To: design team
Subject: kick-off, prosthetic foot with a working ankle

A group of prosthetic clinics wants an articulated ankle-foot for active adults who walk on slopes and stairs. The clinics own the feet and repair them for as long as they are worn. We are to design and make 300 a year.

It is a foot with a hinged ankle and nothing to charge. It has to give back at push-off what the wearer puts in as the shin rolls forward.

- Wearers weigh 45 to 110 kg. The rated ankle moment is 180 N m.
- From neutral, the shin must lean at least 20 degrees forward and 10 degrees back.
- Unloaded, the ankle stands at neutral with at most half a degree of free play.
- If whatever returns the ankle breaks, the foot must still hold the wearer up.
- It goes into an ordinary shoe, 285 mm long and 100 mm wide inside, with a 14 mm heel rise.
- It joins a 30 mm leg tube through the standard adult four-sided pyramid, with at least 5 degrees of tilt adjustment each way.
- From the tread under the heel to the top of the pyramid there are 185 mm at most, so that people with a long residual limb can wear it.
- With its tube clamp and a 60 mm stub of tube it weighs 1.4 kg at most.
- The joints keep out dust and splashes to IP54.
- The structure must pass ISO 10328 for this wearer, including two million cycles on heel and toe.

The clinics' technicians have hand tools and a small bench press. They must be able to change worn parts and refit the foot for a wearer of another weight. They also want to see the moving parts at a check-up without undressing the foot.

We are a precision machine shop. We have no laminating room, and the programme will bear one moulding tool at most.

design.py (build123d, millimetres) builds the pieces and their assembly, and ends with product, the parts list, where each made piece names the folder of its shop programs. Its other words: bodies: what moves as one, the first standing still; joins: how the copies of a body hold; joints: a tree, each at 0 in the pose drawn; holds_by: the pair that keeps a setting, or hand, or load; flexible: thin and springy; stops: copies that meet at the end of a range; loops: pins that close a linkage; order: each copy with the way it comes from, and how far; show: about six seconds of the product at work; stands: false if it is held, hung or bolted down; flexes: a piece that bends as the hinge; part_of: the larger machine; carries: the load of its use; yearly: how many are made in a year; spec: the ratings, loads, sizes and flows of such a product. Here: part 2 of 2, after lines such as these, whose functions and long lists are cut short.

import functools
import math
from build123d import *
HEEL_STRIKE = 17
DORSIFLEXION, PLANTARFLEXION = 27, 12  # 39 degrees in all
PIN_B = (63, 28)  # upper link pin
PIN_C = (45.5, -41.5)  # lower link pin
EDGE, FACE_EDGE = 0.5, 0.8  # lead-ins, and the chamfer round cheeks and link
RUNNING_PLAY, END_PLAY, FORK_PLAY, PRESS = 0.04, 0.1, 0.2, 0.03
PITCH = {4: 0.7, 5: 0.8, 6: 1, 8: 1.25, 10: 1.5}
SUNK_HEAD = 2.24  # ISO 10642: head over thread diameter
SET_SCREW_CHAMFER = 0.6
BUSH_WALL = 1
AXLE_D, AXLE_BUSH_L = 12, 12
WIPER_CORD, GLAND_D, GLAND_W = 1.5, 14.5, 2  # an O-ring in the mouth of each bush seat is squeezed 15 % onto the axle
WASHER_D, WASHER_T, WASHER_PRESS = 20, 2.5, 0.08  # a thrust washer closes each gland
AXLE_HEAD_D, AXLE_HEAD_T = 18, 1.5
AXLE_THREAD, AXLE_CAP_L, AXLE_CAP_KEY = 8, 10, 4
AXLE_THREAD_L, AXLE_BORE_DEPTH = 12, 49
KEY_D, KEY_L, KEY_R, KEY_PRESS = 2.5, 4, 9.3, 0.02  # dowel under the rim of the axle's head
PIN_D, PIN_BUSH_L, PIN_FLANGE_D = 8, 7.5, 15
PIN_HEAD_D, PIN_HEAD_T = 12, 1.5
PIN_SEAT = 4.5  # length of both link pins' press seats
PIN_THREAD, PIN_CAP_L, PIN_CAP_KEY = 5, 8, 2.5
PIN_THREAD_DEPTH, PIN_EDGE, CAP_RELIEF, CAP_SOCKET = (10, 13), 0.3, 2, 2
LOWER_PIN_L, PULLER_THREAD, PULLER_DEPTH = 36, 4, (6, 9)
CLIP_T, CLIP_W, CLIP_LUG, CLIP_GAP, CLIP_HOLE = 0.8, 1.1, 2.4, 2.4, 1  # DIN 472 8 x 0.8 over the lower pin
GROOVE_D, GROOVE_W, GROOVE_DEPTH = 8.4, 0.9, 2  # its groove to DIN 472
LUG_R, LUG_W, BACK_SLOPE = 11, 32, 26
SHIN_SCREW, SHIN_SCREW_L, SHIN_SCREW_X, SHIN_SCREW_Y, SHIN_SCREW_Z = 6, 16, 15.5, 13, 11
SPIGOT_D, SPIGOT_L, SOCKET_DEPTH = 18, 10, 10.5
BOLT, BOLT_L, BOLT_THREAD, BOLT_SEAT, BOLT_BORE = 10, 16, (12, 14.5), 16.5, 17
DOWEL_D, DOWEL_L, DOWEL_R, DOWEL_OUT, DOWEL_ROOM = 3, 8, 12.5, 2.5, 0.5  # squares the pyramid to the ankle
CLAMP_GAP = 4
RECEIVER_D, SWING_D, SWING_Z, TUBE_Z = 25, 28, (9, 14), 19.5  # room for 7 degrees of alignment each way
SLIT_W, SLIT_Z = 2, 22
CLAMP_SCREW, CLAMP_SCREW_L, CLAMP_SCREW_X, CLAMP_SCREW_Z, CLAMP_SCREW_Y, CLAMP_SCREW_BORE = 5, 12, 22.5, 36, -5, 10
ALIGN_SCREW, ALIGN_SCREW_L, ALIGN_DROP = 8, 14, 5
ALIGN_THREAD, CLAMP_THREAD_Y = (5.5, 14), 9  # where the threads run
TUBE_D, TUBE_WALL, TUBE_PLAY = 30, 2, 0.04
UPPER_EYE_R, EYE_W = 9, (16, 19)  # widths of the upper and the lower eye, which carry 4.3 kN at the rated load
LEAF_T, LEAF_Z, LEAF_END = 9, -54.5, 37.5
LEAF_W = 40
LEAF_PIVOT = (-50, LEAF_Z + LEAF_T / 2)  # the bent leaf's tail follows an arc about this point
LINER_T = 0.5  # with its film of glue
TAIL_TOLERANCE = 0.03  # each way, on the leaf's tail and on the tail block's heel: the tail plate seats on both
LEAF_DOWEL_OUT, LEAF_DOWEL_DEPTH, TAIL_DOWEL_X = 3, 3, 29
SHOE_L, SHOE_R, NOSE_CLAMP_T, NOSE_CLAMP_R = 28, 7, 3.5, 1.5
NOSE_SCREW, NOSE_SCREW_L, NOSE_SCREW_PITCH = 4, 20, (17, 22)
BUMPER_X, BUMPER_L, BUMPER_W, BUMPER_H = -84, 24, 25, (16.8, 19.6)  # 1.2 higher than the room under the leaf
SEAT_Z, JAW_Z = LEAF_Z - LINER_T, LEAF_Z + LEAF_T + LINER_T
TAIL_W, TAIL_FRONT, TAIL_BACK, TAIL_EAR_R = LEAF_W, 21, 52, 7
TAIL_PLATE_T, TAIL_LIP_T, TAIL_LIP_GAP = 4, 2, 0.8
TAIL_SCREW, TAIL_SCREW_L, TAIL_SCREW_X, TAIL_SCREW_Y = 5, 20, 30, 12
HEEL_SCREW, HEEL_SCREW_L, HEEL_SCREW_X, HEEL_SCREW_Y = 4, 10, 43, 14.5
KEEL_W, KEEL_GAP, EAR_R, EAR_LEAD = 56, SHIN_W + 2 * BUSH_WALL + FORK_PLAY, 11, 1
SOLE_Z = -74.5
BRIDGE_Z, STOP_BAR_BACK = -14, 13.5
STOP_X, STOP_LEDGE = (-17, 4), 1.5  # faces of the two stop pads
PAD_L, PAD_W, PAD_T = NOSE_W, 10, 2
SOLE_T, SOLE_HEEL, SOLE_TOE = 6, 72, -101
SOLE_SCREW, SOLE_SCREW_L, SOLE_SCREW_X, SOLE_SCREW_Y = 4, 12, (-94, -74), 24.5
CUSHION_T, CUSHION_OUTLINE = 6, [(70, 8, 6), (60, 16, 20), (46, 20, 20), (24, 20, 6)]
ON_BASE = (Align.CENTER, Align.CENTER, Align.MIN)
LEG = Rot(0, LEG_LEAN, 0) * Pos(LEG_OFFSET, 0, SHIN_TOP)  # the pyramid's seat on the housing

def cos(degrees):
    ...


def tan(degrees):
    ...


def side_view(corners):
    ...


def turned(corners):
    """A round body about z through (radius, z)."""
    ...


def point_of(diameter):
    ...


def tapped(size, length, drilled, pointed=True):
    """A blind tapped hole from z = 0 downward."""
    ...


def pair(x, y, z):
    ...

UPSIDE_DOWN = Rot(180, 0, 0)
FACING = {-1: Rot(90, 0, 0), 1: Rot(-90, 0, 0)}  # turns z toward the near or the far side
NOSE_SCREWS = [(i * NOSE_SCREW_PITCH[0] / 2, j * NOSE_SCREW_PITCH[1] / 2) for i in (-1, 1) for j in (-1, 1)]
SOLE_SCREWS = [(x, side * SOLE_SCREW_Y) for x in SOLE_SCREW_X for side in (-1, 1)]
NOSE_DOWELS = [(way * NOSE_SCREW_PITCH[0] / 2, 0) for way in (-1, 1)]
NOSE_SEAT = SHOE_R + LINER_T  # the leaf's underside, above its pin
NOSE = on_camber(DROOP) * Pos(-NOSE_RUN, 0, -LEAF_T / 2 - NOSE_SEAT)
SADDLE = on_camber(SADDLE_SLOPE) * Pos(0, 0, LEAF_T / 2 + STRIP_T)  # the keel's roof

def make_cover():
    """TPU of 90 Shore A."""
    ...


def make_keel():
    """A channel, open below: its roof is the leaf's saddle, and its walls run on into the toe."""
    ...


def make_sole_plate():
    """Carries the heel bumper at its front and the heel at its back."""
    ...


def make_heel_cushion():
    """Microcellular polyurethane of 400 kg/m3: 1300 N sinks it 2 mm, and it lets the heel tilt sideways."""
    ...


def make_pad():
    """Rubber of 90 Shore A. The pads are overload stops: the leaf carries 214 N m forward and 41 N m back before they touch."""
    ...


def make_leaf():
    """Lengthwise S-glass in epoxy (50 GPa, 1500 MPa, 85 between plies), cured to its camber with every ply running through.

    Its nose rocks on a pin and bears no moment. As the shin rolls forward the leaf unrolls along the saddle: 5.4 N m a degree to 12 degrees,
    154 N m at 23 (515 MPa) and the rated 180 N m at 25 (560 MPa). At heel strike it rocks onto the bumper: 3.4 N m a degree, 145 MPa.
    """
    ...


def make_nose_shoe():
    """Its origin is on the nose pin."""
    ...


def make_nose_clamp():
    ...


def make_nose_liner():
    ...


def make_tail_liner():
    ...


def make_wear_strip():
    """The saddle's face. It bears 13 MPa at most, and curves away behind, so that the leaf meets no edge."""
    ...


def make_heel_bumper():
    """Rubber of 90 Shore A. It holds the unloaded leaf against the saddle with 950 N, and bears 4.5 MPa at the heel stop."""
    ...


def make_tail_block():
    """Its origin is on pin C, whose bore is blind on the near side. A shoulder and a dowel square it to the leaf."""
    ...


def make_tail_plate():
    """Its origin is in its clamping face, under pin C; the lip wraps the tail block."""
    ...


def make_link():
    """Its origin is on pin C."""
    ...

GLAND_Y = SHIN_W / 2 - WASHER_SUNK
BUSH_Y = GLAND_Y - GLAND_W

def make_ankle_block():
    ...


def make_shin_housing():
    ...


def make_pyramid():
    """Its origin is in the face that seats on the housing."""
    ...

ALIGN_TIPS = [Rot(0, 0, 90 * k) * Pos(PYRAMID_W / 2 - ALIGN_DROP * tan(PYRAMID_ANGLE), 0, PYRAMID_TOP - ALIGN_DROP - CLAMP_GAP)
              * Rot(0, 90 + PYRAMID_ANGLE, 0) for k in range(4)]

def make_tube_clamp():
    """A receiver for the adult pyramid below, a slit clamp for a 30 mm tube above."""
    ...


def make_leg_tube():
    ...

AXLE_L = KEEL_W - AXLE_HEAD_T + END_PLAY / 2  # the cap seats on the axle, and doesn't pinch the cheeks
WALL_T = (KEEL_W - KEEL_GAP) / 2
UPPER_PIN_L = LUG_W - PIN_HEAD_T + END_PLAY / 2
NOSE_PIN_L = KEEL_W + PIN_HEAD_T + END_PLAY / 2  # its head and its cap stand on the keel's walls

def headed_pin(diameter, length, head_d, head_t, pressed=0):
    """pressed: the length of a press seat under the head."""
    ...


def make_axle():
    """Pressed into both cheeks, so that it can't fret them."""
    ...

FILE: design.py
def make_upper_pin():
    """Pressed into the near ear of the lug, so that it can't turn with its cap."""
    with BuildPart() as pin:
        revolve(side_view(headed_pin(PIN_D, UPPER_PIN_L, PIN_HEAD_D, PIN_HEAD_T, PIN_SEAT)), Axis.Z)
        with Locations(Pos(0, 0, -UPPER_PIN_L) * UPSIDE_DOWN):
            add(tapped(PIN_THREAD, *PIN_THREAD_DEPTH), mode=Mode.SUBTRACT)
    return pin.part


def plain_pin(length, pressed):
    r, tight = (PIN_D - RUNNING_PLAY) / 2, (PIN_D + PRESS) / 2
    return [(0, 0), (tight - PIN_EDGE, 0), (tight, -PIN_EDGE), (tight, -pressed), (r, -pressed - EDGE), (r, EDGE - length), (r - EDGE, -length), (0, -length)]


def make_lower_pin():
    """Pressed into the far ear of the tail block, behind a circlip; its thread takes a puller."""
    with BuildPart() as pin:
        revolve(side_view(plain_pin(LOWER_PIN_L, PIN_SEAT)), Axis.Z)
        add(tapped(PULLER_THREAD, *PULLER_DEPTH), mode=Mode.SUBTRACT)
    return pin.part


def nose_pin_outline():
    return headed_pin(PIN_D, NOSE_PIN_L, PIN_HEAD_D, PIN_HEAD_T, WALL_T - EDGE)


def make_nose_pin():
    """Pressed into both walls of the keel, and kept by its head and a cap; it is driven out from the far side to change the leaf."""
    with BuildPart() as pin:
        revolve(side_view(nose_pin_outline()), Axis.Z)
        with Locations(Pos(0, 0, -NOSE_PIN_L) * UPSIDE_DOWN):
            add(tapped(PIN_THREAD, *PIN_THREAD_DEPTH), mode=Mode.SUBTRACT)
    return pin.part


def washer_outline():
    bore, rim = AXLE_D / 2 + END_PLAY, (WASHER_D + WASHER_PRESS) / 2
    return [(bore, 0), (rim - EDGE, 0), (rim, -EDGE), (rim, -WASHER_T), (bore, -WASHER_T)]


def make_thrust_washer():
    with BuildPart() as washer:
        revolve(side_view(washer_outline()), Axis.Z)
    return washer.part


def cap_outline(head_d, head_t, thread, length):
    root, end = thread / 2 - 0.7 * PITCH[thread], -head_t - length
    return [(0, 0), (head_d / 2 - PIN_EDGE, 0), (head_d / 2, -PIN_EDGE), (head_d / 2, -head_t), (root, -head_t), (root, -head_t - CAP_RELIEF),
            (thread / 2, -head_t - CAP_RELIEF), (thread / 2, end + thread / 2 - root), (root, end), (0, end)]


def make_cap(head_d, head_t, thread, length, key):
    with BuildPart() as cap:
        revolve(side_view(cap_outline(head_d, head_t, thread, length)), Axis.Z)
        with BuildSketch():
            RegularPolygon(key / 2, 6, major_radius=False)
        extrude(amount=-CAP_SOCKET, mode=Mode.SUBTRACT)
        add(turned([(0, 0), (key / 2, 0), (key / 2, -CAP_SOCKET - 1), (0, -CAP_SOCKET - 1 - point_of(key))]), mode=Mode.SUBTRACT)
    return cap.part


def make_axle_cap():
    return make_cap(AXLE_HEAD_D, AXLE_HEAD_T, AXLE_THREAD, AXLE_CAP_L, AXLE_CAP_KEY)


def make_pin_cap():
    return make_cap(PIN_HEAD_D, PIN_HEAD_T, PIN_THREAD, PIN_CAP_L, PIN_CAP_KEY)


# ---------------------------------------------------------------- standard parts

def make_bush(bore, length, flange):
    """Steel-backed PTFE bush; the flange's underside is at z = 0."""
    r, outer, end = bore / 2, bore / 2 + BUSH_WALL, BUSH_WALL - length
    with BuildPart() as bush:
        revolve(side_view([(r, BUSH_WALL, 0.9), (flange / 2, BUSH_WALL), (flange / 2, 0), (outer, 0), (outer, end + 0.6), (outer - 0.2, end), (r, end)]), Axis.Z)
    return bush.part


def make_wrapped_bush(bore, length):
    """The same strip without a flange; it stands on z = 0, with its joint at -y."""
    outer, lead = bore / 2 + BUSH_WALL, 0.6
    with BuildPart() as bush:
        Cylinder(outer, length, align=ON_BASE)
        chamfer(bush.edges().filter_by(GeomType.CIRCLE), lead, lead * tan(20), reference=bush.faces().filter_by(GeomType.CYLINDER)[0])
        Cylinder(bore / 2, 3 * length, mode=Mode.SUBTRACT)
        chamfer(bush.edges().filter_by(GeomType.CIRCLE).filter_by(lambda edge: abs(edge.radius - bore / 2) < 0.01), 0.2 * BUSH_WALL)
        with Locations((0, -outer, 0)):
            Box(0.1 + 0.016 * outer, 2 * outer, 3 * length, mode=Mode.SUBTRACT)
    return bush.part


def make_screw(head, size, length, key, top):
    """head: its outline from the axis to the shank."""
    r = size / 2
    with BuildPart() as screw:
        revolve(side_view([(0, top), *head, (r, SET_SCREW_CHAMFER - length), (r - SET_SCREW_CHAMFER, -length), (0, -length)]), Axis.Z)
        with BuildSketch(Plane.XY.offset(top)):
            RegularPolygon(key / 2, 6, major_radius=False)
        extrude(amount=-0.6 * key, mode=Mode.SUBTRACT)
    return screw.part


def make_cap_screw(size, length):
    r, key = {5: (4.25, 4), 6: (5, 5), 10: (8, 8)}[size]  # ISO 4762
    return make_screw([(r - 0.4, size), (r, size - 0.5), (r, 0), (size / 2, 0)], size, length, key, size)


def make_sunk_screw(size, length):
    r = SUNK_HEAD * size / 2  # ISO 10642
    return make_screw([(r, 0), (size / 2, size / 2 - r)], size, length, {4: 2.5, 5: 3}[size], 0)


def make_button_screw(length):
    return make_screw([(1.9, 2.75), (3.6, 2, 4), (4.75, 0.4), (4.75, 0), (2.5, 0)], 5, length, 3, 2.75)  # ISO 7380 M5


def make_set_screw(size, length):
    return make_screw([(size / 2, 0)], size, length, size / 2, 0)  # ISO 4026


def make_wiper():
    with BuildPart() as ring:
        Torus((AXLE_D + WIPER_CORD) / 2, WIPER_CORD / 2)
    return ring.part


def make_dowel(diameter, length):
    with BuildPart() as dowel:
        Cylinder(diameter / 2, length, align=ON_BASE)  # ISO 2338
        chamfer(dowel.edges().filter_by(GeomType.CIRCLE), diameter / 10)
    return dowel.part


def make_circlip():
    """As it sits in its groove, with the gap toward -y."""
    outer = GROOVE_D / 2
    reach, across = outer - CLIP_LUG + CLIP_HOLE, CLIP_GAP / 2 + CLIP_HOLE
    turn = math.degrees(math.asin(across / reach))
    with BuildPart() as clip:
        with BuildSketch():
            Circle(outer + CLIP_W)
            with Locations((0, -0.2 * CLIP_W)):
                Circle(outer - 0.8 * CLIP_W, mode=Mode.SUBTRACT)
            with Locations([Rot(0, 0, way * turn) * Pos(-way * CLIP_GAP / 4, -outer) for way in (-1, 1)]):
                Rectangle(2 * CLIP_HOLE + CLIP_GAP / 2, 2 * CLIP_LUG)
            Circle(outer, mode=Mode.INTERSECT)
            Rectangle(CLIP_GAP, 2 * outer, align=(Align.CENTER, Align.MAX), mode=Mode.SUBTRACT)
            with Locations([(way * across, -reach * cos(turn)) for way in (-1, 1)]):
                Circle(CLIP_HOLE / 2, mode=Mode.SUBTRACT)
        extrude(amount=CLIP_T)
    return clip.part


# ---------------------------------------------------------------- assembly

ANKLE_HEIGHT = 105.4
FOOT = Pos(0, 0, ANKLE_HEIGHT) * Rot(0, HEEL_STRIKE, 0)
CLAMP = FOOT * LEG * Pos(0, 0, CLAMP_GAP)
AT_B, AT_C, AT_N = FOOT * Pos(PIN_B[0], 0, PIN_B[1]), FOOT * Pos(PIN_C[0], 0, PIN_C[1]), FOOT * NOSE

if __name__ == "__main__":
    pad, nose_liner, tail_liner = make_pad(), make_nose_liner(), make_tail_liner()
    axle_bush, pin_bush = make_wrapped_bush(AXLE_D, AXLE_BUSH_L), make_bush(PIN_D, PIN_BUSH_L, PIN_FLANGE_D)
    dowel, washer, pin_cap = make_dowel(DOWEL_D, DOWEL_L), make_thrust_washer(), make_pin_cap()
    nose_screw, tail_screw = make_sunk_screw(NOSE_SCREW, NOSE_SCREW_L), make_button_screw(TAIL_SCREW_L)
    heel_screw, sole_screw = make_sunk_screw(HEEL_SCREW, HEEL_SCREW_L), make_sunk_screw(SOLE_SCREW, SOLE_SCREW_L)
    shin_screw, align_screw = make_cap_screw(SHIN_SCREW, SHIN_SCREW_L), make_set_screw(ALIGN_SCREW, ALIGN_SCREW_L)
    nose_top, tail_bottom, pad_z = NOSE_SEAT + LEAF_T + LINER_T, SEAT_Z - TAIL_PLATE_T, BRIDGE_Z - PAD_W / 2
    assembly = Compound(children=[
        FOOT * make_keel(),  # Keel-1
        FOOT * make_cover(),  # Foot cover-1
        FOOT * make_sole_plate(),  # Sole plate-1
        *[FOOT * Pos(x, y, SOLE_Z - SOLE_T) * UPSIDE_DOWN * sole_screw for x, y in SOLE_SCREWS],  # Sole screw
        FOOT * Pos(STOP_X[0], 0, pad_z) * Rot(0, -90, 0) * pad,  # Pad-1
        FOOT * Pos(STOP_X[1], 0, pad_z) * Rot(0, 90, 0) * pad,  # Pad-2
        FOOT * make_leaf(),  # Leaf spring-1
        FOOT * SADDLE * UPSIDE_DOWN * make_wear_strip(),  # Wear strip-1
        FOOT * Pos(BUMPER_X, 0, SOLE_Z) * make_heel_bumper(),  # Heel bumper-1
        FOOT * Pos(0, 0, SOLE_Z - SOLE_T - CUSHION_T) * make_heel_cushion(),  # Heel cushion-1
        AT_N * make_nose_shoe(),  # Nose shoe-1
        *[AT_N * FACING[way] * Pos(0, 0, LEAF_W / 2) * pin_bush for way in FACING],  # Nose bush
        AT_N * FACING[-1] * Pos(0, 0, KEEL_W / 2 + PIN_HEAD_T) * make_nose_pin(),  # Nose pin-1
        *[AT_N * Pos(x, y, SHOE_R + LEAF_DOWEL_OUT - DOWEL_L) * dowel for x, y in NOSE_DOWELS],  # Nose dowel
        *[AT_N * Pos(0, 0, z) * nose_liner for z in (SHOE_R, nose_top - LINER_T)],  # Nose liner
        AT_N * Pos(0, 0, nose_top) * make_nose_clamp(),  # Nose clamp-1
        *[AT_N * Pos(x, y, nose_top + NOSE_CLAMP_T) * nose_screw for x, y in NOSE_SCREWS],  # Nose screw
        *[FOOT * Pos(0, 0, z) * tail_liner for z in (SEAT_Z, JAW_Z - LINER_T)],  # Tail liner
        FOOT * Pos(TAIL_DOWEL_X, 0, JAW_Z - LEAF_DOWEL_OUT) * dowel,  # Tail dowel-1
        AT_C * make_tail_block(),  # Tail block-1
        FOOT * Pos(PIN_C[0], 0, SEAT_Z) * make_tail_plate(),  # Tail plate-1
        *[FOOT * place * UPSIDE_DOWN * tail_screw for place in pair(TAIL_SCREW_X, TAIL_SCREW_Y, tail_bottom)],  # Tail screw
        *[FOOT * place * UPSIDE_DOWN * heel_screw for place in pair(HEEL_SCREW_X, HEEL_SCREW_Y, tail_bottom)],  # Plate screw
        AT_C * make_link(),  # Rear link-1
        *[pin * FACING[way] * Pos(0, 0, width / 2) * pin_bush for pin, width in zip((AT_B, AT_C), EYE_W) for way in FACING],  # Link bush
        AT_C * FACING[1] * Pos(0, 0, TAIL_W / 2 - GROOVE_DEPTH) * make_lower_pin(),  # Lower pin-1
        AT_C * FACING[1] * Pos(0, 0, TAIL_W / 2 - GROOVE_DEPTH + (GROOVE_W - CLIP_T) / 2) * make_circlip(),  # Circlip-1
        AT_B * FACING[-1] * Pos(0, 0, LUG_W / 2) * make_upper_pin(),  # Upper pin-1
        AT_B * FACING[1] * Pos(0, 0, UPPER_PIN_L - LUG_W / 2 + PIN_HEAD_T) * pin_cap,  # Pin cap-1
        AT_N * FACING[1] * Pos(0, 0, NOSE_PIN_L - KEEL_W / 2) * pin_cap,  # Pin cap-2
        FOOT * make_ankle_block(),  # Ankle block-1
        *[FOOT * FACING[way] * Pos(0, 0, BUSH_Y - AXLE_BUSH_L) * Rot(0, 0, 90) * axle_bush for way in FACING],  # Ankle bush
        *[FOOT * FACING[way] * Pos(0, 0, GLAND_Y - GLAND_W / 2) * make_wiper() for way in FACING],  # Wiper ring
        *[FOOT * FACING[way] * Pos(0, 0, GLAND_Y + WASHER_T) * washer for way in FACING],  # Thrust washer
        FOOT * FACING[-1] * Pos(0, 0, KEEL_W / 2) * make_axle(),  # Axle-1
        FOOT * FACING[1] * Pos(0, 0, AXLE_L - KEEL_W / 2 + AXLE_HEAD_T) * make_axle_cap(),  # Axle cap-1
        FOOT * Pos(0, KEY_L + END_PLAY - KEEL_W / 2, -KEY_R) * FACING[-1] * make_dowel(KEY_D, KEY_L),  # Axle key-1
        FOOT * make_shin_housing(),  # Shin housing-1
        *[FOOT * place * UPSIDE_DOWN * shin_screw for place in pair(SHIN_SCREW_X, SHIN_SCREW_Y, SHIN_SCREW_Z)],  # Shin screw
        FOOT * LEG * make_pyramid(),  # Pyramid-1
        FOOT * LEG * Pos(DOWEL_R, 0, DOWEL_OUT - DOWEL_L) * dowel,  # Pyramid dowel-1
        FOOT * LEG * Pos(0, 0, -BOLT_SEAT) * UPSIDE_DOWN * make_cap_screw(BOLT, BOLT_L),  # Pyramid bolt-1
        CLAMP * make_tube_clamp(),  # Tube clamp-1
        *[CLAMP * tip * Pos(0, 0, ALIGN_SCREW_L) * align_screw for tip in ALIGN_TIPS],  # Alignment screw
        CLAMP * Pos(CLAMP_SCREW_X, CLAMP_SCREW_Y, CLAMP_SCREW_Z) * FACING[-1] * make_cap_screw(CLAMP_SCREW, CLAMP_SCREW_L),  # Clamp screw-1
        CLAMP * Pos(0, 0, TUBE_Z) * make_leg_tube(),  # Leg tube-1
    ])


def spot(x, z):
    return list((FOOT * Pos(x, 0, z)).position)


def way_of(place, *direction):
    return list((place * Pos(*direction)).position - place.position)


def copies(name, count):
    return [f"{name}-{k + 1}" for k in range(count)]


def made(folder, material, finish, **more):
    return {"folder": folder, "material": material, "finish": finish, **more}


def thread(male, size, pitch, start, end):
    return [{"male": male, "d": size, "pitch": pitch, "from": start, "to": end}]


def bush(name, grams):
    return {"bought": name, "material": "mild steel strip with sintered bronze and PTFE lining", "finish": "tin-plated steel", "grams": grams}


ALLOY, BLACK, BRIGHT, STEEL = "aluminium 7075-T6", "#1c1e22 anodised aluminium", "aluminium", "stainless steel"
UP, DOWN, FORWARD = way_of(FOOT, 0, 0, 1), way_of(FOOT, 0, 0, -1), way_of(FOOT, -1, 0, 0)
NEAR, FAR, ALONG_LEG = [0, -1, 0], [0, 1, 0], way_of(CLAMP, 0, 0, 1)
OVER_NOSE, UNDER_NOSE = way_of(AT_N, 0, 0, 1), way_of(AT_N, 0, 0, -1)
PIN_BUSH = bush(f"flanged composite bush {PIN_D} x {PIN_D + 2 * BUSH_WALL} x {PIN_BUSH_L}, flange {PIN_FLANGE_D}", 2.3)
DOWEL = {"bought": f"ISO2338 {DOWEL_D}x{DOWEL_L}", "finish": STEEL}
RECEIVER_THREADS = [thread(False, ALIGN_SCREW, PITCH[ALIGN_SCREW], *(list((tip * Pos(0, 0, z)).position) for z in ALIGN_THREAD))[0] for tip in ALIGN_TIPS]
EAR_THREAD = thread(False, CLAMP_SCREW, PITCH[CLAMP_SCREW], *([CLAMP_SCREW_X, y, CLAMP_SCREW_Z] for y in (SLIT_W / 2, CLAMP_THREAD_Y)))

product = {
    "name": "Articulated ankle-foot prosthesis",
    "yearly": 300,
    "pieces": {
        "Keel": made("keel", ALLOY, BRIGHT),
        "Foot cover": made("foot_cover", "TPU", "#17191c plastic"),
        "Sole plate": made("sole_plate", ALLOY, BLACK),
        "Heel cushion": made("heel_cushion", "foam", "black foam"),
        "Heel bumper": made("heel_bumper", "rubber NBR", "black rubber"),
        "Pad": made("pad", "rubber NBR", "black rubber"),
        # The shop doesn't laminate: a spring maker cures, trims and drills the leaf. Lighter wearers get a softer lay-up
        "Leaf spring": {"bought": f"cambered leaf spring {LEAF_W} x {LEAF_T} of unidirectional S-glass and epoxy, for a wearer of 110 kg, "
                                  f"its tail ground to {LEAF_T} +-{TAIL_TOLERANCE} in a cover ply",
                        "material": "glass fibre epoxy laminate", "finish": "#24272b plastic", "grams": 121},
        "Nose shoe": made("nose_shoe", ALLOY, BRIGHT),
        "Nose liner": made("nose_liner", "PET", "black plastic"),
        "Tail liner": made("tail_liner", "PET", "black plastic"),
        "Wear strip": made("wear_strip", "PET", "black plastic"),
        "Nose clamp": made("nose_clamp", ALLOY, BRIGHT),
        "Tail block": made("tail_block", ALLOY, BRIGHT),
        "Tail plate": made("tail_plate", ALLOY, BRIGHT),
        "Rear link": made("rear_link", ALLOY, BLACK),
        "Ankle block": made("ankle_block", ALLOY, BLACK),
        "Shin housing": made("shin_housing", ALLOY, BLACK),
        "Pyramid": {"bought": f"prosthetic foot adapter, adult male pyramid with M{BOLT} thread, ISO 10328 P6", "material": "titanium",
                    "finish": "#3a3c40 anodised titanium", "grams": 44, "threads": thread(
                        False, BOLT, PITCH[BOLT], [0, 0, -SPIGOT_L], [0, 0, BOLT_THREAD[0] - SPIGOT_L])},
        "Tube clamp": {"bought": f"prosthetic tube clamp adapter {TUBE_D} mm with pyramid receiver, ISO 10328 P6", "material": ALLOY, "finish": BLACK,
                       "grams": 56, "threads": RECEIVER_THREADS + EAR_THREAD},
        "Leg tube": made("leg_tube", ALLOY, BLACK),
        # The axle and the three pins are of 420 bar that is sold quenched and tempered to 600 MPa yield
        "Axle": made("axle", "stainless steel 420", STEEL, threads=thread(
            False, AXLE_THREAD, PITCH[AXLE_THREAD], [0, 0, -AXLE_L], [0, 0, AXLE_THREAD_L - AXLE_L])),
        "Upper pin": made("upper_pin", "stainless steel 420", STEEL, threads=thread(
            False, PIN_THREAD, PITCH[PIN_THREAD], [0, 0, -UPPER_PIN_L], [0, 0, PIN_THREAD_DEPTH[0] - UPPER_PIN_L])),
        "Lower pin": made("lower_pin", "stainless steel 420", STEEL),
        "Nose pin": made("nose_pin", "stainless steel 420", STEEL, threads=thread(
            False, PIN_THREAD, PITCH[PIN_THREAD], [0, 0, -NOSE_PIN_L], [0, 0, PIN_THREAD_DEPTH[0] - NOSE_PIN_L])),
        "Thrust washer": made("thrust_washer", "acetal (POM)", "black plastic"),
        "Axle cap": made("axle_cap", "stainless steel 303", STEEL, threads=thread(
            True, AXLE_THREAD, PITCH[AXLE_THREAD], [0, 0, -AXLE_HEAD_T - CAP_RELIEF], [0, 0, -AXLE_HEAD_T - AXLE_CAP_L])),
        "Pin cap": made("pin_cap", "stainless steel 303", STEEL, threads=thread(
            True, PIN_THREAD, PITCH[PIN_THREAD], [0, 0, -PIN_HEAD_T - CAP_RELIEF], [0, 0, -PIN_HEAD_T - PIN_CAP_L])),
        "Ankle bush": bush(f"wrapped composite bush {AXLE_D} x {AXLE_D + 2 * BUSH_WALL} x {AXLE_BUSH_L}", 3.68),
        "Wiper ring": {"bought": f"ORING {AXLE_D}x{WIPER_CORD}", "material": "rubber NBR", "finish": "black rubber"},
        "Link bush": PIN_BUSH,
        "Nose bush": PIN_BUSH,
        "Axle key": {"bought": f"ISO2338 {KEY_D}x{KEY_L}", "finish": STEEL},
        "Pyramid dowel": DOWEL,
        "Nose dowel": DOWEL,
        "Tail dowel": DOWEL,
        "Circlip": {"bought": f"bore circlip DIN 472 {PIN_D} x {CLIP_T}, groove {GROOVE_D} x {GROOVE_W}", "material": "stainless spring steel 301",
                    "finish": STEEL, "grams": 0.14, "flexible": True},
        # Bright screws are A4-80, black ones 12.9 or 45H. All screws and caps go in with medium thread locker, the dowels with retaining compound.
        # N m: M4 2.5, M5 5, M6 9, M10 40, alignment screws 12, clamp screw 7, axle cap 3, pin caps 1.
        "Sole screw": {"bought": f"ISO10642 M{SOLE_SCREW}x{SOLE_SCREW_L}", "finish": STEEL},
        "Nose screw": {"bought": f"ISO10642 M{NOSE_SCREW}x{NOSE_SCREW_L}", "finish": STEEL},
        "Tail screw": {"bought": f"ISO7380 M{TAIL_SCREW}x{TAIL_SCREW_L}", "finish": STEEL},
        "Plate screw": {"bought": f"ISO10642 M{HEEL_SCREW}x{HEEL_SCREW_L}", "finish": STEEL},
        "Shin screw": {"bought": f"ISO4762 M{SHIN_SCREW}x{SHIN_SCREW_L}", "finish": STEEL},
        "Pyramid bolt": {"bought": f"ISO4762 M{BOLT}x{BOLT_L}", "finish": STEEL},
        "Alignment screw": {"bought": f"ISO4026 M{ALIGN_SCREW}x{ALIGN_SCREW_L}", "finish": "blackened steel"},
        "Clamp screw": {"bought": f"ISO4762 M{CLAMP_SCREW}x{CLAMP_SCREW_L}", "finish": "blackened steel"},
    },
    "bodies": {
        "foot": ["Keel-1"],
        "shin": ["Ankle block-1", "Shin housing-1", "Pyramid-1", "Pyramid dowel-1", "Pyramid bolt-1", "Tube clamp-1", "Clamp screw-1", "Leg tube-1",
                 "Upper pin-1", "Pin cap-1", *copies("Ankle bush", 2), *copies("Wiper ring", 2), *copies("Thrust washer", 2),
                 *copies("Shin screw", 2), *copies("Alignment screw", 4)],
        "link": ["Rear link-1", *copies("Link bush", 4)],
        "tail": ["Tail block-1", "Tail plate-1", "Lower pin-1", "Circlip-1", "Tail dowel-1",
                 *copies("Tail liner", 2), *copies("Tail screw", 2), *copies("Plate screw", 2)],
    },
    "joins": [
        *[[name, "Ankle block-1", "press"] for name in copies("Ankle bush", 2) + copies("Thrust washer", 2)],
        *[[name, "Rear link-1", "press"] for name in copies("Link bush", 4)],
        *[[name, "Nose shoe-1", "press"] for name in copies("Nose bush", 2) + copies("Nose dowel", 2)],
        *[[name, "Keel-1", "glue"] for name in [*copies("Pad", 2), "Wear strip-1"]],
        *[[name, "Leaf spring-1", "glue"] for name in copies("Nose liner", 2) + copies("Tail liner", 2)],
        *[[name, "Sole plate-1", "glue"] for name in ("Heel bumper-1", "Heel cushion-1")],
        *[[name, "Keel-1", "press"] for name in ("Axle-1", "Axle key-1", "Nose pin-1")],
        ["Tail dowel-1", "Tail block-1", "press"],
        ["Upper pin-1", "Shin housing-1", "press"],
        ["Pyramid dowel-1", "Shin housing-1", "press"],
        ["Lower pin-1", "Tail block-1", "press"],
        ["Circlip-1", "Tail block-1", "snap"],
        ["Leg tube-1", "Tube clamp-1", "clamp"],
        ["Foot cover-1", "Sole plate-1", "snap"],
    ],
    "joints": [
        {"name": "ankle", "type": "hinge", "on": "foot", "moves": "shin", "at": spot(0, 0), "axis": NEAR, "range": [-PLANTARFLEXION, DORSIFLEXION],
         "holds_by": ["Leaf spring-1", "Tail block-1"]},
        {"name": "leaf", "type": "hinge", "on": "foot", "moves": "tail", "at": spot(*LEAF_PIVOT), "axis": NEAR, "range": [-9, 16], "flexes": "Leaf spring-1"},
        {"name": "upper pin", "type": "hinge", "on": "shin", "moves": "link", "at": spot(*PIN_B), "axis": NEAR, "range": [-17, 9]},
    ],
    "loops": [{"between": ["link", "tail"], "at": spot(*PIN_C), "axis": NEAR}],
    "stops": [{"joint": "ankle", "at": -PLANTARFLEXION, "between": ["Ankle block-1", "Pad-1"]},
              {"joint": "ankle", "at": DORSIFLEXION, "between": ["Ankle block-1", "Pad-2"]}],
    "order": [
        {"group": "link", "steps": [
            {"put": ["Rear link-1"]},
            {"put": ["Link bush-1", "Link bush-3"], "from": NEAR, "travel": 15},
            {"put": ["Link bush-2", "Link bush-4"], "from": FAR, "travel": 15}]},
        {"group": "tail", "steps": [
            {"put": ["Tail block-1"]},
            {"put": ["Tail dowel-1"], "from": DOWN, "travel": 15},
            {"put": ["@link"], "from": UP, "travel": 30},
            {"put": ["Lower pin-1"], "from": FAR, "travel": 45},
            {"put": ["Circlip-1"], "from": FAR, "travel": 10}]},
        {"group": "shoe", "steps": [
            {"put": ["Nose shoe-1"]},
            {"put": ["Nose bush-1"], "from": NEAR, "travel": 15},
            {"put": ["Nose bush-2"], "from": FAR, "travel": 15},
            {"put": copies("Nose dowel", 2), "from": OVER_NOSE, "travel": 15}]},
        {"group": "spring", "steps": [
            {"put": ["Leaf spring-1"]},
            {"put": ["Nose liner-1"], "from": UNDER_NOSE, "travel": 10},
            {"put": ["Nose liner-2"], "from": OVER_NOSE, "travel": 10},
            {"put": ["Tail liner-1"], "from": DOWN, "travel": 10},
            {"put": ["Tail liner-2"], "from": UP, "travel": 10},
            {"put": ["@shoe"], "from": UNDER_NOSE, "travel": 20},
            {"put": ["Nose clamp-1"], "from": OVER_NOSE, "travel": 20},
            {"put": copies("Nose screw", 4), "from": OVER_NOSE, "travel": 30},
            {"put": ["@tail"], "from": UP, "travel": 20},
            {"put": ["Tail plate-1"], "from": DOWN, "travel": 20},
            {"put": [*copies("Tail screw", 2), *copies("Plate screw", 2)], "from": DOWN, "travel": 30}]},
        {"group": "sole", "steps": [
            {"put": ["Sole plate-1"]},
            {"put": ["Heel bumper-1"], "from": UP, "travel": 10},
            {"put": ["Heel cushion-1"], "from": DOWN, "travel": 10}]},
        {"group": "housing", "steps": [
            {"put": ["Shin housing-1"]},
            {"put": ["Pyramid dowel-1"], "from": ALONG_LEG, "travel": 15},
            {"put": ["Pyramid-1"], "from": ALONG_LEG, "travel": 25},
            {"put": ["Pyramid bolt-1"], "from": [-v for v in ALONG_LEG], "travel": 50}]},
        {"group": "shin", "steps": [
            {"put": ["Ankle block-1"]},
            {"put": ["Ankle bush-1"], "from": NEAR, "travel": 20},
            {"put": ["Ankle bush-2"], "from": FAR, "travel": 20},
            {"put": ["Wiper ring-1"], "from": NEAR, "travel": 10},
            {"put": ["Wiper ring-2"], "from": FAR, "travel": 10},
            {"put": ["Thrust washer-1"], "from": NEAR, "travel": 10},
            {"put": ["Thrust washer-2"], "from": FAR, "travel": 10},
            {"put": ["@housing"], "from": UP, "travel": 20},
            {"put": copies("Shin screw", 2), "from": DOWN, "travel": 50}]},
        {"put": ["Keel-1"]},
        {"put": ["Axle key-1"], "from": NEAR, "travel": 10},
        {"put": ["Pad-1", "Pad-2"], "from": UP, "travel": 45},
        {"put": ["Wear strip-1"], "from": DOWN, "travel": 50},
        {"put": ["@spring"], "from": DOWN, "travel": 120},
        {"put": ["Nose pin-1"], "from": NEAR, "travel": 65},
        {"put": ["Pin cap-2"], "from": FAR, "travel": 25},
        {"put": ["@sole"], "from": DOWN, "travel": 30},
        {"put": copies("Sole screw", 4), "from": DOWN, "travel": 20},
        {"put": ["@shin"], "from": UP, "travel": 70},
        {"put": ["Axle-1"], "from": NEAR, "travel": 65},
        {"put": ["Axle cap-1"], "from": FAR, "travel": 20},
        {"put": ["Upper pin-1"], "from": NEAR, "travel": 45},
        {"put": ["Pin cap-1"], "from": FAR, "travel": 25},
        # The soft cover is pulled on toe first with its open heel folded down, then pressed up until key and catches engage
        {"put": ["Foot cover-1"], "path": [[25 * v for v in DOWN], [260 * v for v in FORWARD]]},
        {"put": ["Tube clamp-1"], "from": ALONG_LEG, "travel": 30},
        *[{"put": [name], "from": way_of(CLAMP * tip, 0, 0, 1), "travel": 20} for name, tip in zip(copies("Alignment screw", 4), ALIGN_TIPS)],
        {"put": ["Leg tube-1"], "from": ALONG_LEG, "travel": 35},
        {"put": ["Clamp screw-1"], "from": NEAR, "travel": 35},
    ],
    "show": [
        {"move": {"ankle": -PLANTARFLEXION}, "seconds": 0.9},
        {"move": {"ankle": DORSIFLEXION}, "seconds": 1.8},
        {"move": {"ankle": 0}, "seconds": 0.5},
        {"move": {"ankle": -PLANTARFLEXION / 2}, "seconds": 0.6},
        {"move": {"ankle": 2 * DORSIFLEXION / 3}, "seconds": 1.5},
        {"move": {"ankle": 0}, "seconds": 0.7},
    ],
    "carries": [{"on": ["Leg tube-1"], "newtons": 1100}],  # a wearer of 110 kg
    "stands": False,
    "part_of": "leg prosthesis",
    "spec": {"grams": 1400, "loads": [{"joint": "ankle", "newton_metres": 180}]},  # the mass is an estimate: 1290 for the foot, 110 for tube clamp and tube
}
